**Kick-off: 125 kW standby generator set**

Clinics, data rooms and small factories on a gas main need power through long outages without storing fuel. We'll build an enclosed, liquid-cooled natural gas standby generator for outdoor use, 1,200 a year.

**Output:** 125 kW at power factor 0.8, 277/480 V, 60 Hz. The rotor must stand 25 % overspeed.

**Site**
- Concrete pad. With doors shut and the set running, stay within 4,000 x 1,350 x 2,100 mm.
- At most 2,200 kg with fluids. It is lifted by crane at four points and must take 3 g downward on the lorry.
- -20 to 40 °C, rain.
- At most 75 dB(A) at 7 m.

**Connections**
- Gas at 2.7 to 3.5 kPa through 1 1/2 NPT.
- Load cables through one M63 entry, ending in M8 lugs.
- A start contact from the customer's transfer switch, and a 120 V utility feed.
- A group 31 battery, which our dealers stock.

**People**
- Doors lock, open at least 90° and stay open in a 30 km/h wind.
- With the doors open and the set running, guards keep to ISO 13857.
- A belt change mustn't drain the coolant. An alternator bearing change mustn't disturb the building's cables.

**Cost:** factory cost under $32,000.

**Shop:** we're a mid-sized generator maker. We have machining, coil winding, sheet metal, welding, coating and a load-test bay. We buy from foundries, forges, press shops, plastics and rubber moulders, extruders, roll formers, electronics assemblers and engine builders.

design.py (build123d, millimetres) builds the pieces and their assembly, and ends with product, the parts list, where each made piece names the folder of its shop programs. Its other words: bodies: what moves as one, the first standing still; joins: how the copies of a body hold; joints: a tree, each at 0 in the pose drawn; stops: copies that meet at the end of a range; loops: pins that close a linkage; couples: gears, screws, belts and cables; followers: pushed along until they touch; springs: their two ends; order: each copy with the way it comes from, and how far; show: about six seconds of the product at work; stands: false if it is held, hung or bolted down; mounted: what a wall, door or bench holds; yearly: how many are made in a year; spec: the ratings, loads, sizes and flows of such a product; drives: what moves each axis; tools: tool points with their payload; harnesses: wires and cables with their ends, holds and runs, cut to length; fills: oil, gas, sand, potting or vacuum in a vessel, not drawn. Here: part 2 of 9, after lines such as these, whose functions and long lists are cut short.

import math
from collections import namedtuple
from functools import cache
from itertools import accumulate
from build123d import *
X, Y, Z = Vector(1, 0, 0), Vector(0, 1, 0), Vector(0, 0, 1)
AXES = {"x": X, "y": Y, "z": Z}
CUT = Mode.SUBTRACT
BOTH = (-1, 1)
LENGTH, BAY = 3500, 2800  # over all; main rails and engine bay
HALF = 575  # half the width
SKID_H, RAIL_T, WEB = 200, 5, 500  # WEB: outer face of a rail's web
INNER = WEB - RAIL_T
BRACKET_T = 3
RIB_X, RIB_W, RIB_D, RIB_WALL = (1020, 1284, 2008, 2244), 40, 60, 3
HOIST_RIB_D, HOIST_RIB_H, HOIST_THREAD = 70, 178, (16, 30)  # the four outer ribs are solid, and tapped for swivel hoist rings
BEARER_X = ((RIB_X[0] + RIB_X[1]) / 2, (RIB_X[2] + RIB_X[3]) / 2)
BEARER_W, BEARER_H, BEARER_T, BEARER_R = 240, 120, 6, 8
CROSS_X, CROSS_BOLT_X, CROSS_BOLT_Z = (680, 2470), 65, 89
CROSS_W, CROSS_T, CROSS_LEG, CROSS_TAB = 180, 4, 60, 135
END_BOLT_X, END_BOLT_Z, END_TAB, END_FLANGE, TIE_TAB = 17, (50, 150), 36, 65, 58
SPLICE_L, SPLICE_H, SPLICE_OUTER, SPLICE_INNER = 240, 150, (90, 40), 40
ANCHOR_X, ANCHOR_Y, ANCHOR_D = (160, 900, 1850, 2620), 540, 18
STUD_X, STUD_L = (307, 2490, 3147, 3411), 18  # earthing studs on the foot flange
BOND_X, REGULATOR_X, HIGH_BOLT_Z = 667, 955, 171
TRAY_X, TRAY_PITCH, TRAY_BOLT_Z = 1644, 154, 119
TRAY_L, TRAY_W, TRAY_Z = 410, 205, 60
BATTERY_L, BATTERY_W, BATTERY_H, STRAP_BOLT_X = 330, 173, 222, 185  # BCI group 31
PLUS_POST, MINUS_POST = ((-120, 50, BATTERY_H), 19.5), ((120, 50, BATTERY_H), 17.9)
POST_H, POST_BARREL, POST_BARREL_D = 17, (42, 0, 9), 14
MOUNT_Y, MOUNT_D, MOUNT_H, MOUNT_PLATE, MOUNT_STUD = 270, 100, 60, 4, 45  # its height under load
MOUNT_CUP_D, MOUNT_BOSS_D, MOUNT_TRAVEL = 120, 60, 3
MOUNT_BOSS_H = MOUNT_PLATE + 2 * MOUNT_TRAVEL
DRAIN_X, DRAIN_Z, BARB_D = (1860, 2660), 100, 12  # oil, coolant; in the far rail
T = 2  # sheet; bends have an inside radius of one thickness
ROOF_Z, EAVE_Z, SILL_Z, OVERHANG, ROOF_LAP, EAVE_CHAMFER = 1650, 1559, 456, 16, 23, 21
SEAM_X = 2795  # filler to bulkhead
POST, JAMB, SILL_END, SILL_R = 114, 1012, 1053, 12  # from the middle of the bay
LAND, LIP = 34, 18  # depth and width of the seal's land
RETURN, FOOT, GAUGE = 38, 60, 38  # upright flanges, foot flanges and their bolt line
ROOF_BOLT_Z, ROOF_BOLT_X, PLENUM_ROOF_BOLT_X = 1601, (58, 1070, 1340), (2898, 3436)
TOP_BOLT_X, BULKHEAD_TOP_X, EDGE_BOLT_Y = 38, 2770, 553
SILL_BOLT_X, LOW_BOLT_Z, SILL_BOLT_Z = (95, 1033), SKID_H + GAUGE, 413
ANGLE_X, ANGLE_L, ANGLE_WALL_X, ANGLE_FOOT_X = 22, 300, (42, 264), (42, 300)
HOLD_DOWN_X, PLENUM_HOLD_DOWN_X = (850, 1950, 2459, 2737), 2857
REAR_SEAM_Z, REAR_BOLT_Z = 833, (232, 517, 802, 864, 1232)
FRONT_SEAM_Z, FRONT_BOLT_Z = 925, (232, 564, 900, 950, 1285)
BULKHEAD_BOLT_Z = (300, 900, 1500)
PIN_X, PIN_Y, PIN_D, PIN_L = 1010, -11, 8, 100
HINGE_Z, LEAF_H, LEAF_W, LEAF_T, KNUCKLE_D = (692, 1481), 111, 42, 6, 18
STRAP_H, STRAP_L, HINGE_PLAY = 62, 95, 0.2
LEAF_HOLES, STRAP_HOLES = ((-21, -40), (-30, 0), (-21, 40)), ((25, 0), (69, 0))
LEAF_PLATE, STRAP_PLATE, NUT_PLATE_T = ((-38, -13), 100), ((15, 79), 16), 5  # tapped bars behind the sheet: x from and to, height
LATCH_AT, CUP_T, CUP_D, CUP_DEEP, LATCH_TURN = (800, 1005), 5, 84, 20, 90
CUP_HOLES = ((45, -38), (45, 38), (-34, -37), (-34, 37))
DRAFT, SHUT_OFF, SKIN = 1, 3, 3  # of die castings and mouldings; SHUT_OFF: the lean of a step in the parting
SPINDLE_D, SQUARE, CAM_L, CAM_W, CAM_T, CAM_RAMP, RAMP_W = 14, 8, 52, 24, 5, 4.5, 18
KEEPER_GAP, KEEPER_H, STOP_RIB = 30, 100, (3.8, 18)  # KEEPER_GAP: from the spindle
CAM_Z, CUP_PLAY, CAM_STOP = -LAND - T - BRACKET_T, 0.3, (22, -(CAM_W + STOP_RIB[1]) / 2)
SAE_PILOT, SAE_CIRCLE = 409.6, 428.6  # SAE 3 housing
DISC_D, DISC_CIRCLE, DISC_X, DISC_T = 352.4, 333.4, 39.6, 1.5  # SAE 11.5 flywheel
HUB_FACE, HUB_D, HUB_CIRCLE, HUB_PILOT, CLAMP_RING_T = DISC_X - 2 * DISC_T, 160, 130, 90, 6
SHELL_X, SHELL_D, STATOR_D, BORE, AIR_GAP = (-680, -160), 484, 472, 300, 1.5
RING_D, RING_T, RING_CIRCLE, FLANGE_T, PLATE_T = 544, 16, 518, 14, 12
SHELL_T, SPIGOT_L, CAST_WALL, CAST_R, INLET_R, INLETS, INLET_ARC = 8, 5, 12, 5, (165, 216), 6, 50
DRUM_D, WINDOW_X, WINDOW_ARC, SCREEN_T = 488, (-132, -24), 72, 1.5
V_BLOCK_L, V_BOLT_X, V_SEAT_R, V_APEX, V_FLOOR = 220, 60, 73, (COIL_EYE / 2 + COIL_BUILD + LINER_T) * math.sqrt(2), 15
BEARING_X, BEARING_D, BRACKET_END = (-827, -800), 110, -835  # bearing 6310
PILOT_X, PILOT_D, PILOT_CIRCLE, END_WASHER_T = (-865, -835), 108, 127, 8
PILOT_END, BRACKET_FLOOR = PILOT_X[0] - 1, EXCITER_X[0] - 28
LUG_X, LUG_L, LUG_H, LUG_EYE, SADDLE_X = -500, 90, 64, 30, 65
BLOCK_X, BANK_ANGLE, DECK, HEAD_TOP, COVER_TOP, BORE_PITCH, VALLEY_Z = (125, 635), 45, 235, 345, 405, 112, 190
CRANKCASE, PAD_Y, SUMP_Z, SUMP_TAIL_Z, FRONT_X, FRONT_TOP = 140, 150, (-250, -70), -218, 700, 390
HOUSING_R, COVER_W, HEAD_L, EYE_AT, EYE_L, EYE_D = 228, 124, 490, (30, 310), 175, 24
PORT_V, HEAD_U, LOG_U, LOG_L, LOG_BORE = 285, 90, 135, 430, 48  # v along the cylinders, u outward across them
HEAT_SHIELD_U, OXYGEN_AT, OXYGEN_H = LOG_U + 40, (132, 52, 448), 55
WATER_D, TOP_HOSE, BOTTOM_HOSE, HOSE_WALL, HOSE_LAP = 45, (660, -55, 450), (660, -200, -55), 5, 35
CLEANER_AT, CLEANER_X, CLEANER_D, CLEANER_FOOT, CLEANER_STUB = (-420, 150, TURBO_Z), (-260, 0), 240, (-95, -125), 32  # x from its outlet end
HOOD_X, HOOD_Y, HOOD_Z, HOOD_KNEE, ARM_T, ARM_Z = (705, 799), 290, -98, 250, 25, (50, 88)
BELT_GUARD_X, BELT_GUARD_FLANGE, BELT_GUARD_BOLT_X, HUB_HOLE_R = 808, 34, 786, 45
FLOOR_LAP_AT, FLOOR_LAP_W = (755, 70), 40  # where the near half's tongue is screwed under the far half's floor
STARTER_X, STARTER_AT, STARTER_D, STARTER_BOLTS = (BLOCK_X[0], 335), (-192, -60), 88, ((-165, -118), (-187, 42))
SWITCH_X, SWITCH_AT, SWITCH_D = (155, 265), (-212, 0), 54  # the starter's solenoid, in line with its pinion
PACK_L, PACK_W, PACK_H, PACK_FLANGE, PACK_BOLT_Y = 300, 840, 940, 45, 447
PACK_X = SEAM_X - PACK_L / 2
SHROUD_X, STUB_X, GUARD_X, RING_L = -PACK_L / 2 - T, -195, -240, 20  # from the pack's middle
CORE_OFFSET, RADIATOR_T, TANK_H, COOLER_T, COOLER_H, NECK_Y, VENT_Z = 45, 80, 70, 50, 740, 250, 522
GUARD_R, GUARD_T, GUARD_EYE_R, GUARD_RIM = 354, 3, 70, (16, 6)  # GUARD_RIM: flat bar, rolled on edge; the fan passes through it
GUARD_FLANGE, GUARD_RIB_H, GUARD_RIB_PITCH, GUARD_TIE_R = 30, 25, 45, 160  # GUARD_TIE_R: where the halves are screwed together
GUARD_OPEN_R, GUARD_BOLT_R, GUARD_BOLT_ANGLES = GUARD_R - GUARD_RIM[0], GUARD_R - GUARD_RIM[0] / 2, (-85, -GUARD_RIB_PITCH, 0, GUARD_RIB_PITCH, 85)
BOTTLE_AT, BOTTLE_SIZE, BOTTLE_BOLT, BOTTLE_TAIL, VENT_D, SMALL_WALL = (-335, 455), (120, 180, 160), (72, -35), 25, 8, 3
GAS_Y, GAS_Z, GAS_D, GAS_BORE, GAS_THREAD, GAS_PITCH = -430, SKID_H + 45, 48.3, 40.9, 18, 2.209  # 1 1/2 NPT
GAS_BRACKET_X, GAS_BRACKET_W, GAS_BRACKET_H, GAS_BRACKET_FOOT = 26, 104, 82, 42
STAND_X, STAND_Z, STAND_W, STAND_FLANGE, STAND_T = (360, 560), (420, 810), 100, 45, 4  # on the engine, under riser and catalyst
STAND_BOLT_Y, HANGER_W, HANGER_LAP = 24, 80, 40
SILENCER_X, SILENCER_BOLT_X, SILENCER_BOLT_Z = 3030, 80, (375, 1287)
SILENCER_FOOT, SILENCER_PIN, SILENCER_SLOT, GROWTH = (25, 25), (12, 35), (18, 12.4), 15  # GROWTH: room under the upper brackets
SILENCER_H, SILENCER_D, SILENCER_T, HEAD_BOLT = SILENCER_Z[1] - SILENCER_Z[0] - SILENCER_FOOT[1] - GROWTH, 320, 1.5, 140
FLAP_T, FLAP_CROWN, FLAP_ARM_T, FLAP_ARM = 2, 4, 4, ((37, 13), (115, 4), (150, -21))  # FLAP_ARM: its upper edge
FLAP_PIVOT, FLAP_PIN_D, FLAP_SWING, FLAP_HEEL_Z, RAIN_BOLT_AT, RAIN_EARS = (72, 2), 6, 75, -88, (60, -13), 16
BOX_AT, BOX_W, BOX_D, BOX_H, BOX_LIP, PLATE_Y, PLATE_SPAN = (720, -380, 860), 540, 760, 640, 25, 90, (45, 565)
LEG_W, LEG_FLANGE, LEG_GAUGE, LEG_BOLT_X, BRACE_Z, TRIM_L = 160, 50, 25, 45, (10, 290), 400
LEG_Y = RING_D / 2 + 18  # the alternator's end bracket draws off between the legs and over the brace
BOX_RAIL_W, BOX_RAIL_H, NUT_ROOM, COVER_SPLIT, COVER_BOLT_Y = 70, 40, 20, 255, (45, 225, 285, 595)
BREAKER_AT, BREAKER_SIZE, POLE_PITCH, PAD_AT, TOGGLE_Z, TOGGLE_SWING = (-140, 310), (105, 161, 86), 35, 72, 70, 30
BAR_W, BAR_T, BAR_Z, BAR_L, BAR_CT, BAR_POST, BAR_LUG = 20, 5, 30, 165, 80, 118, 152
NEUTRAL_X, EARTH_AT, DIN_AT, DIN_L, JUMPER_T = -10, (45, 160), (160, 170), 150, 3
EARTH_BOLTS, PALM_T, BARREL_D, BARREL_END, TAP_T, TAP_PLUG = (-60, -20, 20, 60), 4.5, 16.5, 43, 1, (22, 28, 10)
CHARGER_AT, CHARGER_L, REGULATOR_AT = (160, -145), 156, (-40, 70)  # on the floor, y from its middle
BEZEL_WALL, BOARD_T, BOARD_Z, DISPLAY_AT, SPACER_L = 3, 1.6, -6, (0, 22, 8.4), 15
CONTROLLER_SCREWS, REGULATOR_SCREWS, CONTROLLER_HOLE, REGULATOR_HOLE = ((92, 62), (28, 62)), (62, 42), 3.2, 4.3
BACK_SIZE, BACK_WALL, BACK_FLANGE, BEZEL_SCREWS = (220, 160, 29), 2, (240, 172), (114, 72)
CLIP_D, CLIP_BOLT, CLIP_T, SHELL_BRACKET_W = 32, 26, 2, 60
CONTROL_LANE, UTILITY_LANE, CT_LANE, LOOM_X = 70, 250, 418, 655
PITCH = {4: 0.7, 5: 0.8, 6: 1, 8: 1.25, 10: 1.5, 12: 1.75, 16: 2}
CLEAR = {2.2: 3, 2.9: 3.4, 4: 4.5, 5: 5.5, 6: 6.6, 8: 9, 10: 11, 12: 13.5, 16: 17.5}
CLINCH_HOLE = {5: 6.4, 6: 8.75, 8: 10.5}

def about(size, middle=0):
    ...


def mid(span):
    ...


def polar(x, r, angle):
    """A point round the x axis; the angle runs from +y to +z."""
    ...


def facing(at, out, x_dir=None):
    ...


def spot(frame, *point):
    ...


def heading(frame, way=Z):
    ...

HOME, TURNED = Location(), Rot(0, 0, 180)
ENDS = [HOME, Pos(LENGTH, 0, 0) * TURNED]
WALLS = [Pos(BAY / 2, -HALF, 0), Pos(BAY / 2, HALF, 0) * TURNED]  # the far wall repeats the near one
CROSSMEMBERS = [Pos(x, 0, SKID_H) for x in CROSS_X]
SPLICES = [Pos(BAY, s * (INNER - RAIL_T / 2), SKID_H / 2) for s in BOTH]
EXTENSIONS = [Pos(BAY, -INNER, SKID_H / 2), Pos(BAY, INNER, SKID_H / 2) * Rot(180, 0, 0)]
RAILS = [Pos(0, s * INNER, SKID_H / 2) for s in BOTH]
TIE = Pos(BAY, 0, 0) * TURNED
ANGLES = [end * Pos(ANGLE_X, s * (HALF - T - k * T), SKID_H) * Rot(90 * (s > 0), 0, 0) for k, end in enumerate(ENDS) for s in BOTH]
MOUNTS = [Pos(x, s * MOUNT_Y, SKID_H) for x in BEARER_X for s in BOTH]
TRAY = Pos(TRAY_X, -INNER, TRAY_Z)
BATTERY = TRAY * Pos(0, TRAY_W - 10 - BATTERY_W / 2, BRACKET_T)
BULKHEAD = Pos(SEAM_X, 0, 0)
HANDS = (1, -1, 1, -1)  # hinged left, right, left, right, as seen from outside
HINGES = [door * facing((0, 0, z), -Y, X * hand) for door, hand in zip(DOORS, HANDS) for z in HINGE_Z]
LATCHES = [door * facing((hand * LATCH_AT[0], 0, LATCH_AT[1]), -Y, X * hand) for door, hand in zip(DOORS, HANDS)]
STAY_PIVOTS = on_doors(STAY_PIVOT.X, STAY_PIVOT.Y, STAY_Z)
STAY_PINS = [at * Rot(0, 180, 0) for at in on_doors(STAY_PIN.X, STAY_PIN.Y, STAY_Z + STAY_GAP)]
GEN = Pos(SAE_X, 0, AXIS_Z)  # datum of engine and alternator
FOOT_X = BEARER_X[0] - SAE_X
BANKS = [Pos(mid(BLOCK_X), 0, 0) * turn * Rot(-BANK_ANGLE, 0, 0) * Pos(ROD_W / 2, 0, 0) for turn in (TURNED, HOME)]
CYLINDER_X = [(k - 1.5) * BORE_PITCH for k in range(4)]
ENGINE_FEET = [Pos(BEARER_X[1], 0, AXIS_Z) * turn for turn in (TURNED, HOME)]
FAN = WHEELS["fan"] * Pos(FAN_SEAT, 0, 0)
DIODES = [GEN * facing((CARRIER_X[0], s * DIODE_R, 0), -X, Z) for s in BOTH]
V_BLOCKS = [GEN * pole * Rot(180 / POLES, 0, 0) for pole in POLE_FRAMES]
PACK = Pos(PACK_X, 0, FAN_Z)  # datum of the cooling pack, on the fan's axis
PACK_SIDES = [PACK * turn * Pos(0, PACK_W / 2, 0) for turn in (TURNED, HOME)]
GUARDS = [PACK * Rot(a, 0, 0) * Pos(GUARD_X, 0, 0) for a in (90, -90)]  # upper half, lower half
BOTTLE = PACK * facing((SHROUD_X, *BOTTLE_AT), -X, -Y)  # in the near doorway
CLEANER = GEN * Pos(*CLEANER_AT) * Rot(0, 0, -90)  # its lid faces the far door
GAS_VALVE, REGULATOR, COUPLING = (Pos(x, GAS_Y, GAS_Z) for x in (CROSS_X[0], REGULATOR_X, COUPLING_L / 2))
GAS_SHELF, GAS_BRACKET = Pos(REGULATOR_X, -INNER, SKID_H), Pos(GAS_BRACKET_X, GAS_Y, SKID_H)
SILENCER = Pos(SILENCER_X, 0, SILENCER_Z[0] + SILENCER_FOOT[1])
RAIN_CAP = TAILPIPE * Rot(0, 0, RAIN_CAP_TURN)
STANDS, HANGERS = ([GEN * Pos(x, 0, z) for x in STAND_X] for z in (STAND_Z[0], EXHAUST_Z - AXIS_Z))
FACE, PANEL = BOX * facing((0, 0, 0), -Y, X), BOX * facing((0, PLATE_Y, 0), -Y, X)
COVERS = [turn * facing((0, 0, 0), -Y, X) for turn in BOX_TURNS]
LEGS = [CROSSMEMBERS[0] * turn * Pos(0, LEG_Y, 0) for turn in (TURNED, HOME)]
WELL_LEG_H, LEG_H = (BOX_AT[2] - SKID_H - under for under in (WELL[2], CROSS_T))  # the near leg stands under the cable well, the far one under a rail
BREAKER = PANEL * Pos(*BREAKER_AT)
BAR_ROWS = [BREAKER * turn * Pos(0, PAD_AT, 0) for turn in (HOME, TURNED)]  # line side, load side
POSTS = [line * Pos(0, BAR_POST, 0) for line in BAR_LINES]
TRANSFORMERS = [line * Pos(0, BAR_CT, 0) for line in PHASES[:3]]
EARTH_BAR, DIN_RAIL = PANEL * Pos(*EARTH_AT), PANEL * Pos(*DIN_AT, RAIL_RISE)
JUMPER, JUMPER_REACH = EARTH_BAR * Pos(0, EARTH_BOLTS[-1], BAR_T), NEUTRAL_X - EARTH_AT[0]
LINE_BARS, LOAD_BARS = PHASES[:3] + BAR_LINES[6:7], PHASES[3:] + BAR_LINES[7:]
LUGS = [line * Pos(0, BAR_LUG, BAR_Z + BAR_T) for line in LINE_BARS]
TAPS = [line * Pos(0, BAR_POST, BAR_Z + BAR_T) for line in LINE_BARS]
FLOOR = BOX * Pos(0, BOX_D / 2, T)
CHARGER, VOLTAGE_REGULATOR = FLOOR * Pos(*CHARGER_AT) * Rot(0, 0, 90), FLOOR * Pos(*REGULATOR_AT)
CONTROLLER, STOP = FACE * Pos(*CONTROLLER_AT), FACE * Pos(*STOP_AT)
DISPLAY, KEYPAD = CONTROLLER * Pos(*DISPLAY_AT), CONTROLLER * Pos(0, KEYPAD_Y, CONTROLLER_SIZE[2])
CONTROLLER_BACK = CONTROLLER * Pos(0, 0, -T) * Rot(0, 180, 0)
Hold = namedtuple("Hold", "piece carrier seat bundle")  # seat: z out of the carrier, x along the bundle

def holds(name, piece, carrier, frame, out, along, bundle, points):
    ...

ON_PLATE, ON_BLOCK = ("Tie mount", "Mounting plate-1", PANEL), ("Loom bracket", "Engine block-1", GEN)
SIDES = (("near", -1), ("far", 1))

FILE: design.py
HOLDS = {
    **holds("wall", "Lead clip", "Box side-2", FLOOR, -X, Z, CLIP_D, [(BOX_W / 2 - T, 0, 340)]),
    **holds("ceiling", "Lead clip", "Box top-1", FLOOR, -Z, X, CLIP_D, [(70, 0, BOX_H - 2 * T)]),
    **holds("fan-out", "Lead clip", "Box top-1", FLOOR, -Z, Y, CLIP_D, [(-110, -140, BOX_H - 2 * T)]),
    **holds("volts", *ON_PLATE, Y, X, 6, [(x, PLATE_SPAN[1], -14.5) for x in (-145, -75, -5, 55)]),
    **holds("amps", *ON_PLATE, Z, X, 8, [(x, CT_LANE, 0) for x in (-160, -90, -22)]),
    **holds("control", *ON_PLATE, Z, Y, 12, [(110, 315, 0), (CONTROL_LANE, 200, 0), (CONTROL_LANE, 85, 0)]),
    **holds("rail", *ON_PLATE, Z, X, 10, [(218, 265, 0)]),
    **holds("utility", *ON_PLATE, Z, Y, 10, [(UTILITY_LANE, y, 0) for y in (210, 85)]),
    **holds("floor", "Tie mount", "Box floor-1", FLOOR, Z, Y, 11, [(CONTROL_LANE, y, 0) for y in (-200, -110, -20, 120)]),
    **holds("valves", "Tie mount", "Well leg-1", LEGS[0], -X, Z, 9, [(-LEG_W / 2, 31, z) for z in (480, 360, 240)]),
    **holds("earth", "Tie mount", "Well leg-1", LEGS[0], -X, Z, 9, [(-LEG_W / 2, 16, z) for z in (420, 180)]),
    **holds("shroud", "Tie mount", "Fan shroud-1", PACK, -X, Y, 5, [(SHROUD_X, y, PACK_H / 2 - 14) for y in (50, 190)]),
    **holds("hose", None, "Top hose-1", GEN, Y, Z, 5, [(TOP_HOSE[0], TOP_HOSE[1] + WATER_D / 2 + HOSE_WALL, 560)]),
    **holds("foot", "Tie bridge", "Engine foot-2", ENGINE_FEET[1], Y, X, 17, [(0, PAD_Y + PLATE_T, -29)]),
    **holds("timing", *ON_BLOCK, Y, Z, 15, [(LOOM_X, 100, z) for z in (25, 135)]),
    **holds("pump", *ON_BLOCK, Y, Z, 15, [(LOOM_X, 90, 245)]),
    **holds("thermostat", *ON_BLOCK, Y, Z, 10, [(LOOM_X, 90, 365)]),
    **holds("valley", *ON_BLOCK, -X, Y, 10, [(BLOCK_X[1], y, 335) for y in (25, -65)]),
    **holds("crankcase", *ON_BLOCK, -Y, Z, 9, [(378, -CRANKCASE, -50)]),
    **holds("sump", "Loom bracket", "Sump-1", GEN, -Z, Y, 12, [(475, -s * 60, mid(SUMP_Z)) for s in BOTH]),
    **holds("sump side", "Loom bracket", "Sump-1", GEN, -Y, X, 12, [(400, -125, -170)]),
    **holds("starter", "Starter bracket", "Starter-1", GEN, -Y, X, 9, [(mid(SWITCH_X), SWITCH_AT[0] - SWITCH_D / 2, SWITCH_AT[1])]),
}
for k, angle in enumerate((40, 80), 1):
    HOLDS[f"crown {k}"] = Hold("Tie bridge", "Shell ring-2", GEN * facing(polar(SHELL_X[1] - RING_T - BRACKET_T / 2, SHELL_D / 2, angle),
                                                                        polar(0, 1, angle), polar(0, 1, angle + 90)), 7)
for k, (side, s) in enumerate(SIDES):
    HOLDS |= holds(f"{side} shell", "Shell bracket", "Stator shell-1", GEN, Y * s, X, 11, [(x, s * SHELL_D / 2, 0) for x in (-500, -205)])
    HOLDS |= holds(f"{side} housing", *ON_BLOCK, Y * s, X, 11, [(55, s * HOUSING_R, 0)])
    HOLDS |= holds(f"{side} bank", "Loom bracket", f"Valve cover-{k + 1}", GEN * BANKS[k], -Y, X, 8,
                   [(s * (38 - x), -COVER_W / 2, HEAD_TOP + 25) for x in CYLINDER_X])


def hold_seats(piece):
    return [hold.seat for hold in HOLDS.values() if hold.piece == piece]


# ---------------------------------------------------------------- Screwed joints
# Each joint lists the seats of its screw heads once (z out of the work); holes, screws, nuts and steps follow from it.
# The nuts are captive, so that each screw is driven from one side: welded to brackets and plates, clinched into rails, galvanised sheet and copper.
Fix = namedtuple("Fix", "screw d length grip seats nut")
CLINCH_NUTS = {5: "Small clinch nut", 6: "Clinch nut", 8: "Large clinch nut"}


def seats(frames, out, points):
    return [frame * facing(point, out) for frame in frames for point in points]


def on_sides(y, points):
    return [facing((x, s * y, z), Y * s) for s in BOTH for x, z in points]


def on_rails(xs, y, z):
    return seats([HOME], Z, [(x, s * y, z) for s in BOTH for x in xs])


def circle_of(x, d, count):
    """Points astride the centre lines of a bolt circle round the x axis."""
    return [polar(x, d / 2, (k + 0.5) * 360 / count) for k in range(count)]


def corners(x, y, z):
    return [(a * x, b * y, z) for a in BOTH for b in BOTH]


def screwed(d, length, grip, places, kind="Bolt", nut=None):
    return Fix(f"{kind} {'M' * (d in PITCH)}{d}x{length}", d, length, grip, places, nut)


def clinched(d, *more):
    return screwed(d, *more, nut=CLINCH_NUTS[d])


def weld_nutted(d, *more):
    return screwed(d, *more, nut=f"Weld nut M{d}")


FOOT_Y = HALF - T - GAUGE
EARTH_STUDS = seats([HOME], Z, [(x, -FOOT_Y, 0) for x in STUD_X])
TOP_BOLT_Y = [s * y for s in BOTH for y in (EDGE_BOLT_Y, 185)]
PACK_BOLTS = [(s * PACK_BOLT_Y, z) for s in BOTH for z in (-430, 0, 430)]
FIX = {
    "skid ends": weld_nutted(8, 20, RAIL_T + BRACKET_T, on_sides(WEB, [(x, z) for x in (END_BOLT_X, LENGTH - END_BOLT_X) for z in END_BOLT_Z])),
    "crossmembers": weld_nutted(10, 25, RAIL_T + CROSS_T, on_sides(WEB, [(x + s * CROSS_BOLT_X, CROSS_BOLT_Z) for x in CROSS_X for s in BOTH])),
    "bond": weld_nutted(8, 20, RAIL_T + CROSS_T, seats([HOME], -Y, [(BOND_X, -WEB, HIGH_BOLT_Z)])),
    "splices": weld_nutted(10, 25, 2 * RAIL_T, on_sides(WEB, [(BAY + x, SKID_H / 2 + z) for x, z, _ in [*corners(*SPLICE_OUTER, 0), (SPLICE_INNER, 0, 0)]])),
    "tie middle": weld_nutted(10, 30, 2 * RAIL_T + BRACKET_T, on_sides(WEB, [(BAY - SPLICE_INNER, SKID_H / 2)])),
    "tie": weld_nutted(8, 25, 2 * RAIL_T + BRACKET_T, on_sides(WEB, [(BAY - END_BOLT_X, z) for z in END_BOLT_Z])),
    "earth studs": Fix(None, 8, STUD_L, RAIL_T, [at * Rot(180, 0, 0) for at in EARTH_STUDS], "Nut M8"),
    "drains": Fix("Drain cock", 16, 55, RAIL_T, [facing((x, WEB, DRAIN_Z), Y, X) for x in DRAIN_X], "Nut M16"),
    "tray": weld_nutted(8, 20, RAIL_T + BRACKET_T, seats([HOME], -Y, [(TRAY_X + k * TRAY_PITCH, -WEB, TRAY_BOLT_Z) for k in (-1, 0, 1)])),
    "battery": weld_nutted(8, 20, T + BRACKET_T, seats([BATTERY], Z, [(s * STRAP_BOLT_X, 0, T) for s in BOTH])),
    "gas shelf": weld_nutted(8, 20, RAIL_T + BRACKET_T, seats([HOME], -Y, [(REGULATOR_X, -WEB, HIGH_BOLT_Z)])),
    "gas valve": screwed(6, 16, CROSS_T, seats([GAS_VALVE], -Z, corners(50, 25, SKID_H - GAS_Z - CROSS_T))),
    "gas regulator": screwed(6, 16, BRACKET_T, seats([REGULATOR], -Z, [(s * 22, 0, SKID_H - GAS_Z - BRACKET_T) for s in BOTH])),
    "gas inlet": weld_nutted(6, 16, 2 * BRACKET_T, seats([GAS_BRACKET], Z, [(GAS_BRACKET_FOOT - 16, s * (GAS_BRACKET_W / 2 - 12), BRACKET_T) for s in BOTH])),
    "mounts below": Fix(None, 16, MOUNT_STUD, BEARER_T, MOUNTS, "Nut M16"),
    "mounts above": Fix(None, 16, MOUNT_STUD, PLATE_T, seats(MOUNTS, -Z, [(0, 0, MOUNT_H)]), "Nut M16"),

    "angle feet": clinched(8, 20, BRACKET_T + RAIL_T, [end * at for k, end in enumerate(ENDS) for at in on_rails(ANGLE_FOOT_X, FOOT_Y - k * T, SKID_H + BRACKET_T)]),
    "angle walls": weld_nutted(8, 20, T + BRACKET_T, [end * at for k, end in enumerate(ENDS) for at in on_sides(HALF - k * T, [(x, LOW_BOLT_Z) for x in ANGLE_WALL_X])]),
    "hold-downs": clinched(8, 20, T + RAIL_T, on_rails(HOLD_DOWN_X, FOOT_Y, SKID_H + T) + on_rails([PLENUM_HOLD_DOWN_X], FOOT_Y - T, SKID_H + T)),
    "sills": clinched(8, 20, 2 * T, seats(WALLS, -Y, [(s * x, -T, z) for s in BOTH for x in SILL_BOLT_X for z in (LOW_BOLT_Z, SILL_BOLT_Z)])),
    "bulkhead": clinched(8, 20, 3 * T, seats([BULKHEAD], -X, [(-T, s * EDGE_BOLT_Y, z) for s in BOTH for z in BULKHEAD_BOLT_Z])),
    "rear wall": clinched(8, 20, 2 * T, seats(ENDS[:1], -X, [(0, s * EDGE_BOLT_Y, z) for s in BOTH for z in REAR_BOLT_Z])),
    "rear seam": clinched(8, 20, 2 * T, seats(ENDS[:1], Z, [(22, s * 200, REAR_SEAM_Z + T) for s in BOTH])),
    "front wall": clinched(8, 20, 2 * T, seats(ENDS[1:], -X, [(0, s * EDGE_BOLT_Y, z) for s in BOTH for z in FRONT_BOLT_Z])),
    "front seam": clinched(8, 20, 2 * T, seats(ENDS[1:], Z, [(22, s * 200, FRONT_SEAM_Z + T) for s in BOTH])),
    "roof": clinched(8, 20, 2 * T, seats(WALLS, -Y, [(s * x, -T, ROOF_BOLT_Z) for s in BOTH for x in ROOF_BOLT_X])),
    "roof top": clinched(8, 20, 2 * T, seats([HOME], Z, [(x, y, ROOF_Z) for x in (TOP_BOLT_X, BULKHEAD_TOP_X) for y in TOP_BOLT_Y]), "Sealing bolt"),
    "plenum roof": clinched(8, 20, 2 * T, on_sides(HALF, [(x, ROOF_BOLT_Z) for x in PLENUM_ROOF_BOLT_X])),
    "plenum top": clinched(8, 20, 2 * T, seats(ENDS[1:], Z, [(TOP_BOLT_X, y, ROOF_Z - T) for y in TOP_BOLT_Y])),

    "hinge leaves": screwed(5, 20, LEAF_T + T, seats(HINGES, Z, [(*at, LEAF_T) for at in LEAF_HOLES]), "Button screw"),
    "hinge straps": screwed(5, 20, LEAF_T + T, seats(HINGES, Z, [(*at, LEAF_T) for at in STRAP_HOLES]), "Button screw"),
    "door earths": Fix(None, 5, 20, LEAF_T + T + NUT_PLATE_T,
                       [hinge * Pos(*at, LEAF_T) for hinge, hand in zip(HINGES[1::2], HANDS) for at in (STRAP_HOLES[1], LEAF_HOLES[1 - hand])], "Nut M5"),
    "latch cups": clinched(5, 16, CUP_T + T, seats(LATCHES, Z, [(*at, CUP_T) for at in CUP_HOLES]), "Button screw"),
    "latch cams": screwed(5, 12, 0, seats(LATCHES, -Z, [(0, 0, CAM_Z - CAM_T)])),
    "stay pivots": Fix("Shoulder screw", 6, 16, BRACKET_T, STAY_PIVOTS, "Weld nut M6"),
    "stay pins": Fix("Shoulder screw", 6, 16, BRACKET_T, STAY_PINS, "Weld nut M6"),

    "hub": screwed(12, 30, CLAMP_RING_T + 2 * DISC_T, seats([GEN], X, circle_of(DISC_X + CLAMP_RING_T, HUB_CIRCLE, 8))),
    "diodes": screwed(5, 16, 4, seats(DIODES, Z, [(s * 30, 0, 4) for s in BOTH])),
    "V-blocks": screwed(6, 75, V_APEX + V_FLOOR - V_SEAT_R, seats(V_BLOCKS, Z, [(s * V_BOLT_X, 0, V_APEX + V_FLOOR) for s in BOTH]), "Cap screw"),
    "adaptor": screwed(10, 30, FLANGE_T, seats([GEN], X, circle_of(SHELL_X[1] + FLANGE_T, RING_CIRCLE, 8))),
    "end bracket": screwed(10, 30, FLANGE_T, seats([GEN], -X, circle_of(SHELL_X[0] - FLANGE_T, RING_CIRCLE, 8))),
    "inlet screen": screwed(6, 12, SCREEN_T, seats([GEN], -X, [polar(SHELL_X[0] - FLANGE_T - SCREEN_T, mid(INLET_R), a) for a in (0, 120, 240)])),
    "pilot": screwed(6, 16, 6, seats([GEN], -X, circle_of(BRACKET_END - 6, PILOT_CIRCLE, 4))),
    "shaft end": screwed(12, 30, END_WASHER_T + PILOT_X[0] - PILOT_END, seats([GEN], -X, [(PILOT_END - END_WASHER_T, 0, 0)])),
    "housing": screwed(10, 30, FLANGE_T, seats([GEN], -X, circle_of(-FLANGE_T, SAE_CIRCLE, 12))),
    "flywheel": screwed(10, 20, 2 * DISC_T, seats([GEN], -X, circle_of(HUB_FACE, DISC_CIRCLE, 8)), "Cap screw"),
    "screens": screwed(6, 12, SCREEN_T, [GEN * facing(polar(mid(WINDOW_X) + s * 36, DRUM_D / 2 + SCREEN_T, a), polar(0, 1, a)) for a in (-85, 85, 95, 265) for s in BOTH]),
    "engine feet": screwed(12, 30, PLATE_T, seats(ENGINE_FEET, Y, [(s * 28, PAD_Y + PLATE_T, z) for s in BOTH for z in (-48, -10)])),
    "starter": screwed(10, 30, PLATE_T, seats([GEN], X, [(STARTER_X[0] + PLATE_T, *at) for at in STARTER_BOLTS])),
    "cleaner": screwed(8, 16, BRACKET_T, seats([CLEANER], -Z, [(CLEANER_FOOT[0] + s * 40, 0, CLEANER_FOOT[1] - BRACKET_T) for s in BOTH])),
    "fan": screwed(8, 20, 4, seats([FAN], X, circle_of(4, 60, 4))),
    "hood": screwed(8, 16, T, seats([GEN], Z, [(HOOD_X[0] + 15, s * 30, FRONT_TOP + T) for s in BOTH])
                    + [GEN * at for at in on_sides(HOOD_Y + T, [(FRONT_X - ARM_T / 2, mid(ARM_Z))])]),
    "belt shields": screwed(6, 12, T, seats([GEN], X, [(FRONT_X + T, s * y, mid(ARM_Z)) for s in BOTH for y in (115, 260)])),
    "belt guard": clinched(6, 12, 2 * T, [GEN * at for at in on_sides(HOOD_Y + 2 * T, [(BELT_GUARD_BOLT_X, z) for z in (-60, 210)])]
                           + seats([GEN], Z, [(BELT_GUARD_BOLT_X, s * 100, FRONT_TOP + 2 * T) for s in BOTH])),
    "guard floors": clinched(6, 12, 2 * T, seats([GEN], -Z, [(*FLOOR_LAP_AT, HOOD_Z - 2 * T)])),
    "heat shields": screwed(6, 12, SCREEN_T, seats([GEN * bank for bank in BANKS], Y, [(s * BORE_PITCH, HEAT_SHIELD_U + SCREEN_T, PORT_V) for s in BOTH])),

    "radiator": screwed(8, 16, T, [PACK * at for at in on_sides(PACK_W / 2 + T, [(CORE_OFFSET, s * 300) for s in BOTH])]),
    "cooler": screwed(8, 16, T, [PACK * at for at in on_sides(PACK_W / 2 + T, [(-CORE_OFFSET, s * 300) for s in BOTH])]),
    "decks": clinched(8, 20, 2 * T, seats(PACK_SIDES, Y, [(x, T, z) for x, z, _ in corners(PACK_L / 2 - 50, PACK_H / 2 + 20, 0)])),
    "bottle": clinched(6, 16, 3 + T, seats([BOTTLE], Z, [(s * BOTTLE_BOLT[0], BOTTLE_BOLT[1], 3) for s in BOTH])),
    "shroud": clinched(8, 20, 2 * T, seats([PACK], -X, [(SHROUD_X, *at) for at in PACK_BOLTS])),
    "pack front": clinched(8, 20, 2 * T, seats([PACK], X, [(PACK_L / 2 + T, y, z) for y, z in PACK_BOLTS if z])),
    "pack feet": weld_nutted(8, 20, T + CROSS_T, on_rails([PACK_X - PACK_L / 2 + 40], PACK_BOLT_Y, SKID_H + T)),
    "pack toes": weld_nutted(8, 20, T + BRACKET_T, on_rails([PACK_X + PACK_L / 2 - 25], PACK_BOLT_Y, SKID_H + T)),
    "guards": screwed(6, 12, GUARD_T, seats(GUARDS, -X, [polar(0, GUARD_BOLT_R, a) for a in GUARD_BOLT_ANGLES])),
    "guard halves": clinched(6, 12, 2 * GUARD_T, seats(GUARDS[:1], Y, [(12 - GUARD_FLANGE, GUARD_T, s * GUARD_TIE_R) for s in BOTH])),
    "exhaust supports": screwed(8, 20, STAND_T, seats(STANDS, Z, [(-27, s * STAND_BOLT_Y, STAND_T) for s in BOTH])),
    "exhaust lugs": screwed(8, 20, 2 * STAND_T, seats([GEN], -X, [(x - STAND_T, s * STAND_BOLT_Y, STAND_Z[1] - HANGER_LAP / 2) for x in STAND_X for s in BOTH]),
                            nut="Stainless weld nut"),
    "silencer walls": weld_nutted(8, 20, T + BRACKET_T, [at for z in SILENCER_BOLT_Z for at in on_sides(HALF - T, [(SILENCER_X + s * SILENCER_BOLT_X, z) for s in BOTH])]),
    "silencer": screwed(10, 20, BRACKET_T, seats([SILENCER], -Z, [(y, x, z) for x, y, z in corners(HEAD_BOLT, HEAD_BOLT, -SILENCER_FOOT[1] - BRACKET_T)])),
    "rain cap": screwed(6, 16, (RAIN_EARS + FLAP_ARM_T) / 2 + HINGE_PLAY, seats([RAIN_CAP], -Y, [(RAIN_BOLT_AT[0], -RAIN_EARS / 2, RAIN_BOLT_AT[1])])),

    "leg feet": weld_nutted(10, 25, BRACKET_T + CROSS_T, seats(LEGS, Z, [(s * LEG_BOLT_X, LEG_GAUGE, BRACKET_T) for s in BOTH])),
    "leg heads": weld_nutted(10, 25, T + CROSS_T + BRACKET_T, seats(LEGS[1:], Z, [(s * LEG_BOLT_X, LEG_GAUGE, LEG_H + CROSS_T + T) for s in BOTH])),
    "well": weld_nutted(10, 25, 2 * BRACKET_T, seats(LEGS[:1], Z, [(s * LEG_BOLT_X, LEG_GAUGE, WELL_LEG_H + BRACKET_T) for s in BOTH])),
    "covers": clinched(6, 12, 2 * T, [cover * facing((s * (BOX_W / 2 - 17), y, 0), Z)
                                      for cover, ys in zip(COVERS, (COVER_BOLT_Y, COVER_BOLT_Y[::3])) for s in BOTH for y in ys]),
    "panel earth": Fix(None, 5, 12, T, seats([FACE], Z, [(30, 300, 0)]), "Nut M5"),
    "breaker": clinched(5, 80, TOGGLE_Z + T, seats([BREAKER], Z, corners(POLE_PITCH / 2, 55, TOGGLE_Z)), "Cap screw"),
    "poles": screwed(8, 16, BAR_T, seats(BAR_ROWS, Z, [(k * POLE_PITCH, 0, BAR_Z + BAR_T) for k in (-1, 0, 1)]), "Contact bolt"),
    "taps": screwed(6, 12, BAR_T + TAP_T, seats(TAPS[:3], Z, [(0, 0, TAP_T)])),
    "post heads": screwed(6, 12, BAR_T, seats(POSTS[3:], Z, [(0, 0, BAR_Z + BAR_T)])),
    "post feet": screwed(6, 12, T, seats(POSTS, -Z, [(0, 0, -T)])),
    "line lugs": clinched(8, 25, BAR_T + PALM_T, seats(LUGS, Z, [(0, 0, PALM_T)]), "Contact bolt"),
    "load lugs": clinched(8, 25, BAR_T, seats(LOAD_BARS, Z, [(0, BAR_LUG, BAR_Z + BAR_T)]), "Contact bolt"),

    "lead clips": Fix(None, 6, 16, T + CLIP_T, seats(hold_seats("Lead clip"), -Z, [(0, CLIP_BOLT, -T)]), "Nut M6"),
    "skid earth": weld_nutted(8, 20, CROSS_T, seats(CROSSMEMBERS[:1], X, [(CROSS_W / 2, -LEG_Y - 16, -36)]) + seats(CROSSMEMBERS[:1], Z, [(55, -120, 0)])),
    "frame earth": weld_nutted(8, 25, PLATE_T, seats([GEN], -X, [(FOOT_X - SADDLE_X - PLATE_T / 2, -180, -240)])),
    "transformers": screwed(5, 12, T, seats(TRANSFORMERS, -Z, [(s * 20, 0, -T) for s in BOTH])),
    "earth bar": clinched(8, 25, BAR_T + T, seats([EARTH_BAR], Z, [(0, y, BAR_T) for y in EARTH_BOLTS[:-1]])),
    "link foot": clinched(8, 25, JUMPER_T + BAR_T + T, seats([JUMPER], Z, [(0, 0, JUMPER_T)])),
    "link head": clinched(8, 20, JUMPER_T + BAR_T, seats([JUMPER], Z, [(JUMPER_REACH, 0, BAR_Z + JUMPER_T)])),
    "rail": clinched(5, 12, 1 + T, seats([DIN_RAIL], Z, [(s * 62.5, 0, 1) for s in BOTH])),
    "charger": clinched(5, 12, 2 * T, seats([CHARGER], Z, [(s * (CHARGER_L / 2 + 10), -25, T) for s in BOTH])),
    "spacers": screwed(4, 8, T, seats([VOLTAGE_REGULATOR], -Z, corners(*REGULATOR_SCREWS, -T)), "Pan screw"),
    "regulator board": screwed(4, 8, BOARD_T, seats([VOLTAGE_REGULATOR], Z, corners(*REGULATOR_SCREWS, SPACER_L + BOARD_T)), "Pan screw"),
    "bezel": screwed(2.9, 13, T + BACK_WALL, seats([CONTROLLER_BACK], Z, corners(*BEZEL_SCREWS, BACK_WALL)), "Tapping screw"),
    "controller board": screwed(2.9, 9.5, BOARD_T, seats([CONTROLLER], -Z, [point for at in CONTROLLER_SCREWS for point in corners(*at, BOARD_Z)]), "Tapping screw"),
    "display": screwed(2.2, 6.5, BOARD_T, seats([DISPLAY], -Z, corners(44, 32.5, -BOARD_T)), "Tapping screw"),
}


def behind(fix):
    """The seats of a joint's nuts."""
    return [at * Pos(0, 0, -fix.grip) * Rot(180, 0, 0) for at in fix.seats]


def fastener_places(piece):
    return [at for fix in FIX.values() for at in (fix.seats if piece == fix.screw else behind(fix) if piece == fix.nut else [])]


# ---------------------------------------------------------------- Features; each works on the part that is being built
def block(xs, ys, zs, mode=Mode.ADD, r=0, along=None):
    """A box between limits, with all edges, or those along an axis, rounded."""
    low, high = (Vector(*map(end, (xs, ys, zs))) for end in (min, max))
    box = Solid.make_box(*(high - low), Plane(low))
    add(box.fillet(r, box.edges().filter_by(along) if along else box.edges()) if r else box, mode=mode)


def rod(start, way, d, length, mode=Mode.ADD):
    add(Solid.make_cylinder(d / 2, length, Plane(Vector(start), z_dir=way)), mode=mode)


def barrel(xs, d, mode=Mode.ADD, y=0, z=0, r=0):
    """A cylinder along x, with its rims rounded by r."""
    body = Solid.make_cylinder(d / 2, abs(xs[1] - xs[0]), Plane((min(xs), y, z), z_dir=X))
    add(body.fillet(r, body.edges().filter_by(GeomType.CIRCLE)) if r else body, mode=mode)


def turned(profile, axis=Axis.X, mode=Mode.ADD):
    """Revolves (x, r) points about x, or (r, z) points about z. A third figure rounds that corner."""
    with BuildSketch(Plane.XZ) as section:
        Polygon(*(point[:2] for point in profile), align=None)
        for *corner, r in (point for point in profile if len(point) == 3):
            fillet(section.vertices().sort_by_distance(Vector(*corner))[0], r)
    revolve(section.sketch, axis, mode=mode)


def lean(height, angle=DRAFT):
    return height * math.tan(math.radians(angle))


def drafted(xs, ys, zs, angle=DRAFT, mode=Mode.ADD):
    """A box that has these limits at the first z and narrows toward the second."""
    sections = [Wire.make_rect(abs(xs[1] - xs[0]) - 2 * inset, abs(ys[1] - ys[0]) - 2 * inset, Plane((mid(xs), mid(ys), z)))
                for z, inset in zip(zs, (0, lean(abs(zs[1] - zs[0]), angle)))]
    add(Solid.make_loft(sections, ruled=True), mode=mode)


def cone(start, way, d, length, angle=DRAFT, mode=Mode.ADD):
    """A round boss or cored hole that widens from its start."""
    add(Solid.make_cone(d / 2, d / 2 + lean(length, angle), length, Plane(Vector(start), z_dir=way)), mode=mode)


def piped(points, d, radius, bore=0, mode=Mode.ADD):
    """A tube along straights that meet at the points, bent to a centre-line radius."""
    with BuildLine() as line:
        FilletPolyline(*points, radius=radius)
    with BuildSketch(Plane(Vector(points[0]), z_dir=Vector(points[1]) - Vector(points[0]))) as section:
        Circle(d / 2)
        if bore:
            Circle(bore / 2, mode=CUT)
    sweep(section.sketch, line.wire(), mode=mode)


def lobe(start, way, radii, reach, width, mode=Mode.ADD):
    """Two circles, reach apart, with their common tangents; as wide along x to either side of the start."""
    slope = math.degrees(math.asin((radii[0] - radii[1]) / reach))
    heel, toe = (Vector(r, 0).rotate(Axis.Z, slope) + Y * y for r, y in zip(radii, (0, reach)))
    with BuildSketch(Plane(Vector(start), x_dir=way.cross(X), z_dir=X)) as outline:
        with BuildLine():
            for s in BOTH:
                Line((s * heel.X, heel.Y), (s * toe.X, toe.Y))
            for end, tip in ((heel, -radii[0]), (toe, reach + radii[1])):
                ThreePointArc(end, (0, tip), (-end.X, end.Y))
        make_face()
    extrude(outline.sketch, width / 2, both=True, mode=mode)


def coil_spring(d, wire, zs, turns):
    """A spring along z whose ends are ground flat."""
    height = zs[1] - zs[0] - wire / 2
    with BuildPart() as part:
        with BuildLine():
            helix = Helix(height / turns, height, d / 2, (0, 0, zs[0] + wire / 4))
        with BuildSketch(Plane(helix @ 0, z_dir=helix % 0)):
            Circle(wire / 2)
        sweep(path=helix, is_frenet=True)
        block(about(2 * d), about(2 * d), zs, Mode.INTERSECT)
    return part.part


def strut(start, end, d, mode=Mode.ADD):
    way = Vector(end) - Vector(start)
    rod(start, way, d, way.length, mode)


def strip(uv, span, points, t, r=None, mode=Mode.ADD):
    """Folded sheet. The points trace one face on the two axes named; the metal lies t to their left; it runs over span on the third axis."""
    u, v, w = (AXES[name] for name in uv + "".join(set("xyz") - set(uv)))
    face, r = [Vector(*p) for p in points], r or abs(t)
    lefts = [Z.cross((b - a).normalized()) for a, b in zip(face, face[1:])]
    back = [p + (a + b) * (t / (1 + a.dot(b))) for p, a, b in zip(face, lefts[:1] + lefts, lefts + lefts[-1:])]
    with BuildSketch(Plane(w * min(span), x_dir=u, z_dir=u.cross(v))) as section:
        Polygon(*face, *back[::-1], align=None)
        for p, q, a, b in zip(face[1:], back[1:], lefts, lefts[1:]):
            outer, inner = (p, q) if a.cross(b).Z * t > 0 else (q, p)
            fillet(section.vertices().sort_by_distance(inner)[0], r)
            fillet(section.vertices().sort_by_distance(outer)[0], r + abs(t))
    extrude(section.sketch, abs(span[1] - span[0]), dir=w, mode=mode)


def flange(uv, span, points, t):
    """A flange along a part of a sheet's edge, with a relief at each end. The first point lies on the sheet, the second on its edge."""
    edge = Vector(*points[1])
    way = (edge - Vector(*points[0])).normalized() * abs(t)
    strip(uv, (min(span) - abs(t), max(span) + abs(t)), [edge - way * 3, edge + way], t, mode=CUT)
    strip(uv, span, points, t)


def pan(uv, at, us, vs, t, legs):
    """A sheet whose outer face lies at a level of the third axis, with legs folded toward the sign of t at its low and high u, then v."""
    n, bend = "".join(set("xyz") - set(uv)), 2 * abs(t)
    for axis, (a, b), (c, d), own, other in ((uv[0], us, vs, legs[:2], legs[2:]), (uv[1], vs, us, legs[2:], legs[:2])):
        first, last = ([(end, at + math.copysign(leg, t))] * bool(leg) for end, leg in zip((a, b), own))
        strip(axis + n, (c + bend * bool(other[0]), d - bend * bool(other[1])), [*first, (a, at), (b, at), *last], t)


def punch(pattern, way, mode=CUT):
    """Extrudes every face of a sketched pattern along a vector."""
    add([Solid.extrude(face, way) for face in pattern.sketch.faces()], mode=mode)


def local_seats(frames, name):
    return [frame.inverse() * at for frame in frames for at in FIX[name].seats]


def drill(part, frames, *names, d=None):
    """Clearance holes of the joints named, for a piece that stands in each of the frames."""
    room = part.part.bounding_box()
    for frame in frames:
        bits = [Solid.make_cylinder((d or CLEAR[FIX[name].d]) / 2, FIX[name].grip + 1, Plane(spot(at, 0, 0, 0.5), z_dir=-heading(at)))
                for name in names for at in local_seats([frame], name)]
        if bits := [bit for bit in bits if room.overlaps(bit.bounding_box())]:
            add(bits, mode=CUT)


def clinch_holes(part, frames, *names):
    """The holes that take the clinch nuts of the joints named."""
    for name in names:
        drill(part, frames, name, d=CLINCH_HOLE[FIX[name].d])


def slotted(frame, name, size, angles=(0, 0)):
    """Slots for a joint's screws, in a level sheet; the angles run from x."""
    for at, angle in zip(local_seats([frame], name), angles):
        with BuildSketch(Plane(at.position)) as slot:
            SlotOverall(*size, rotation=angle)
        punch(slot, -heading(at) * FIX[name].grip)


def tap_depth(fix):
    return fix.length + 2 * PITCH[fix.d]


def tap(frame, *names, blind=False):
    """Tapped holes at the major diameter. In a blind hole the tap drill goes on."""
    for fix, name in ((FIX[name], name) for name in names):
        cuts = [(fix.d, tap_depth(fix))]
        if blind:
            cuts.append((fix.d - PITCH[fix.d], tap_depth(fix) + 2 * PITCH[fix.d]))
        for d, depth in cuts:
            add([Solid.make_cylinder(d / 2, depth, Plane(at.position, z_dir=-heading(at))) for at in local_seats([frame], name)], mode=CUT)


def sector(r0, r1, start, arc):
    with BuildSketch() as sketch:
        with BuildLine():
            inner, outer = CenterArc((0, 0), r0, start, arc), CenterArc((0, 0), r1, start, arc)
            Line(inner @ 0, outer @ 0)
            Line(inner @ 1, outer @ 1)
        make_face()
    return sketch.sketch


def tube(d, bore, span, way=X):
    with BuildPart() as part:
        rod(way * span[0], way, d, span[1] - span[0])
        rod(way * span[0], way, bore, span[1] - span[0], CUT)
    return part.part


# ---------------------------------------------------------------- Skid
WEB_JOINTS, FLANGE_JOINTS = ("skid ends", "crossmembers", "bond", "splices", "tie middle", "tie"), ("angle feet", "hold-downs")


def channel(length, side=-1):
    toe = side * (HALF - INNER)
    strip("yz", (0, length), [(toe, -SKID_H / 2), (0, -SKID_H / 2), (0, SKID_H / 2), (toe, SKID_H / 2)], -side * RAIL_T)


def rail(side, *joints):
    with BuildPart() as part:
        channel(BAY, side)
        drill(part, [RAILS[side > 0]], *WEB_JOINTS, *joints)
        clinch_holes(part, [RAILS[side > 0]], *FLANGE_JOINTS)
        drill(part, [RAILS[side > 0]], "earth studs", d=8)
        for x in ANCHOR_X:
            rod((x, side * (ANCHOR_Y - INNER), -SKID_H / 2), Z, ANCHOR_D, RAIL_T, CUT)
    return part.part


def make_near_rail():
    return rail(-1, "tray", "gas shelf")


def make_far_rail():
    return rail(1, "drains")


def make_rail_extension():
    with BuildPart() as part:
        channel(LENGTH - BAY)
        drill(part, EXTENSIONS, *WEB_JOINTS)
        clinch_holes(part, EXTENSIONS, *FLANGE_JOINTS)
        drill(part, EXTENSIONS, "earth studs", d=8)
    return part.part


def make_rail_rib():
    with BuildPart() as part:
        with BuildSketch():
            RectangleRounded(RIB_W, RIB_D, 2 * RIB_WALL)
            RectangleRounded(RIB_W - 2 * RIB_WALL, RIB_D - 2 * RIB_WALL, RIB_WALL, mode=CUT)
        extrude(amount=SKID_H - 2 * RAIL_T)
    return part.part


def make_lifting_rib():
    """The rigger's M16 hoist ring stands out past the wall, so that a chain from a spreader clears the housing."""
    d, depth = HOIST_THREAD
    with BuildPart() as part:
        block(about(RIB_W), (-HOIST_RIB_D, 0), about(HOIST_RIB_H))
        rod((0, -HOIST_RIB_D, 0), Y, d, depth, CUT)
        rod((0, -HOIST_RIB_D, 0), Y, d - PITCH[d], depth + 2 * PITCH[d], CUT)
    return part.part


def make_splice_plate():
    with BuildPart() as part:
        block(about(SPLICE_L), about(RAIL_T), about(SPLICE_H), r=8, along=Axis.Y)
        drill(part, SPLICES[:1], "splices", "tie middle", "tie")
    return part.part


def make_bearer():
    half = BEARER_W / 2
    with BuildPart() as part:
        strip("xz", about(2 * INNER), [(-half, -BEARER_H), (-half, 0), (half, 0), (half, -BEARER_H)], -BEARER_T, BEARER_R)
        drill(part, [Pos(BEARER_X[0], 0, SKID_H)], "mounts below")
    return part.part


def make_crossmember():
    with BuildPart() as part:
        pan("xy", 0, about(CROSS_W), about(2 * INNER), -CROSS_T, (CROSS_LEG, CROSS_LEG, CROSS_TAB, CROSS_TAB))
        drill(part, CROSSMEMBERS, "crossmembers", "bond", "gas valve", "leg feet", "pack feet", "skid earth")
    return part.part


def make_skid_end():
    with BuildPart() as part:
        pan("yz", 0, about(2 * INNER), (0, SKID_H), BRACKET_T, (END_TAB, END_TAB, END_FLANGE, END_FLANGE))
        drill(part, ENDS[:1], "skid ends", "gas inlet")
    return part.part


def make_skid_tie():
    with BuildPart() as part:
        pan("yz", 0, about(2 * (INNER - RAIL_T)), (0, SKID_H), BRACKET_T, (TIE_TAB, TIE_TAB, END_FLANGE, END_FLANGE))
        drill(part, [TIE], "tie", "tie middle", "pack toes")
    return part.part


def make_foot_angle():
    with BuildPart() as part:
        strip("yz", (0, ANGLE_L), [(0, FOOT), (0, 0), (FOOT, 0)], BRACKET_T)
        drill(part, ANGLES[:2], "angle feet", "angle walls")
    return part.part


def make_battery_tray():
    with BuildPart() as part:
        pan("xy", 0, about(TRAY_L), (0, TRAY_W), BRACKET_T, (40, 40, 85, 40))
        drill(part, [TRAY], "tray", "battery")
    return part.part


def make_battery_strap():
    end, side, toe = BATTERY_L / 2 + 0.5, BATTERY_W / 2 + 0.5, STRAP_BOLT_X + 13
    with BuildPart() as part:
        strip("xz", about(30), [(-toe, 0), (-end, 0), (-end, BATTERY_H), (end, BATTERY_H), (end, 0), (toe, 0)], T)
        strip("yz", about(40), [(-side, BATTERY_H - 25), (-side, BATTERY_H), (side, BATTERY_H), (side, BATTERY_H - 25)], T)
        drill(part, [BATTERY], "battery")
    return part.part


def battery_post(at, d, mode=Mode.ADD):
    add(Solid.make_cone(d / 2, d / 2 - POST_H / 18, POST_H, Plane(Vector(at))), mode=mode)  # taper 1:9


def make_battery():
    with BuildPart() as part:
        block(about(BATTERY_L - 8), about(BATTERY_W - 8), (0, BATTERY_H - 20), r=6, along=Axis.Z)
        block(about(BATTERY_L), about(BATTERY_W), (BATTERY_H - 30, BATTERY_H), r=4)
        for at, d in (PLUS_POST, MINUS_POST):
            battery_post(at, d)
        for x in (-75, 75):
            block(about(100, x), (-60, -30), (BATTERY_H, BATTERY_H + 6), r=8, along=Axis.Z)  # vent caps
    return part.part


def mount_stud(part):
    rod((0, 0, 0), -Z, 16, MOUNT_STUD)
    chamfer(part.edges().group_by(Axis.Z)[0], 2)


def make_mount_cup():
    """Its wall and lip catch the plate after MOUNT_TRAVEL, and hold the set down if the rubber tears."""
    r, top, lip = MOUNT_CUP_D / 2, MOUNT_H - MOUNT_TRAVEL, MOUNT_BOSS_D / 2 + MOUNT_TRAVEL
    with BuildPart() as part:
        turned([(0, 0), (r, 0), (r, top, 3), (lip, top), (lip, top - MOUNT_PLATE), (r - MOUNT_PLATE, top - MOUNT_PLATE),
                (r - MOUNT_PLATE, MOUNT_PLATE), (0, MOUNT_PLATE)], Axis.Z)
        mount_stud(part)
    return part.part


def make_mount_plate():
    with BuildPart() as part:
        rod((0, 0, 0), Z, MOUNT_BOSS_D, MOUNT_BOSS_H)
        rod((0, 0, MOUNT_BOSS_H), Z, MOUNT_CUP_D - 2 * (MOUNT_PLATE + MOUNT_TRAVEL), MOUNT_PLATE)
        mount_stud(part)
    return part.part


def make_mount_rubber():
    with BuildPart() as part:
        rod((0, 0, MOUNT_PLATE), Z, MOUNT_D, MOUNT_H - MOUNT_BOSS_H - 2 * MOUNT_PLATE)
    return part.part


def make_stud(name):
    with BuildPart() as part:
        rod((0, 0, 0), Z, FIX[name].d, FIX[name].length)
        chamfer(part.edges().group_by(Axis.Z)[-1], 0.6)
    return part.part


def make_drain_cock():
    with BuildPart() as part:
        with BuildSketch():
            RegularPolygon(13.5, 6, major_radius=False)
        extrude(amount=45)
        rod((0, 0, 22), -Y, 10, 20)
        block((-22, 22), (-25, -20), (16, 28), r=2)
        rod((0, 0, 0), -Z, 16, 26)
        rod((0, 0, 0), -Z, BARB_D, FIX["drains"].length)
        Hole(4)
        rod((0, 0, 16), Z, 8, 12)  # its ball, shut
    return part.part


# ---------------------------------------------------------------- Housing
PANEL_TOP = ROOF_Z - 3 * T
LIP_Z = (SILL_Z + LIP + 1, EAVE_Z - LIP - 1)


def jamb_lip(x, way):
    """The seal's land on an upright at x, reaching into the door opening."""
    strip("xy", LIP_Z, [(x, LAND / 2), (x, LAND), (x + way * LIP, LAND)], way * T)


def foot_flange(xs, y):
    flange("yz", xs, [(y, SKID_H + 20), (y, SKID_H), (y + FOOT, SKID_H)], T)


@cache
def make_near_corner_panel():
    end = T - BAY / 2
    with BuildPart() as part:
        strip("xy", (SKID_H, PANEL_TOP), [(end, RETURN), (end, 0), (-JAMB, 0), (-JAMB, LAND - T)], T)
        jamb_lip(-JAMB, 1)
        drill(part, WALLS[:1], "angle walls", "hinge leaves")
        clinch_holes(part, WALLS[:1], "sills", "rear wall", "roof")
    return part.part


def make_far_corner_panel():
    return mirror(make_near_corner_panel(), Plane.YZ)


@cache
def make_near_filler_panel():
    end = SEAM_X - BAY / 2
    with BuildPart() as part:
        strip("xy", (SKID_H, PANEL_TOP), [(JAMB, LAND - T), (JAMB, 0), (end, 0), (end, RETURN)], T)
        jamb_lip(JAMB, -1)
        foot_flange((JAMB + 20, end - 20), 0)
        drill(part, WALLS[:1], "hold-downs", "bulkhead", "hinge leaves")
        clinch_holes(part, WALLS[:1], "sills", "roof")
    return part.part


def make_far_filler_panel():
    return mirror(make_near_filler_panel(), Plane.YZ)


@cache
def make_near_plenum_panel():
    start, end = SEAM_X + T - BAY / 2, LENGTH - T - BAY / 2
    with BuildPart() as part:
        strip("xy", (SKID_H, PANEL_TOP - T), [(start, RETURN), (start, T), (end, T), (end, RETURN)], T)
        foot_flange((start + 20, end - ANGLE_X - ANGLE_L - 10), T)
        drill(part, WALLS[:1], "hold-downs", "angle walls", "silencer walls")
        clinch_holes(part, WALLS[:1], "bulkhead", "front wall", "plenum roof")
    return part.part


def make_far_plenum_panel():
    return mirror(make_near_plenum_panel(), Plane.YZ)


def make_centre_post():
    with BuildPart() as part:
        strip("xy", (SKID_H + 3 * T, PANEL_TOP), [(-POST, LAND - T), (-POST, 0), (POST, 0), (POST, LAND - T)], T)
        for s in BOTH:
            jamb_lip(s * POST, s)
        clinch_holes(part, WALLS[:1], "sills", "roof")
    return part.part


def make_keeper():  # bridges the post's two lips; a cam draws each end
    with BuildPart() as part:
        block(about(2 * (PIN_X - LATCH_AT[0] - KEEPER_GAP)), (0, BRACKET_T), about(KEEPER_H), r=10, along=Axis.Y)
    return part.part


def make_sill():
    with BuildPart() as part:
        block(about(2 * SILL_END), (-T, 0), (SKID_H, SILL_Z))
        fillet(part.edges().filter_by(Axis.Y), SILL_R)
        for s in BOTH:
            flange("yz", (s * (POST + 1), s * (JAMB - 1)), [(-T, SILL_Z - 20), (-T, SILL_Z), (LAND, SILL_Z), (LAND, SILL_Z + LIP)], -T)
        foot_flange(about(2 * (JAMB - T)), -T)
        drill(part, WALLS[:1], "sills", "hold-downs")
    return part.part
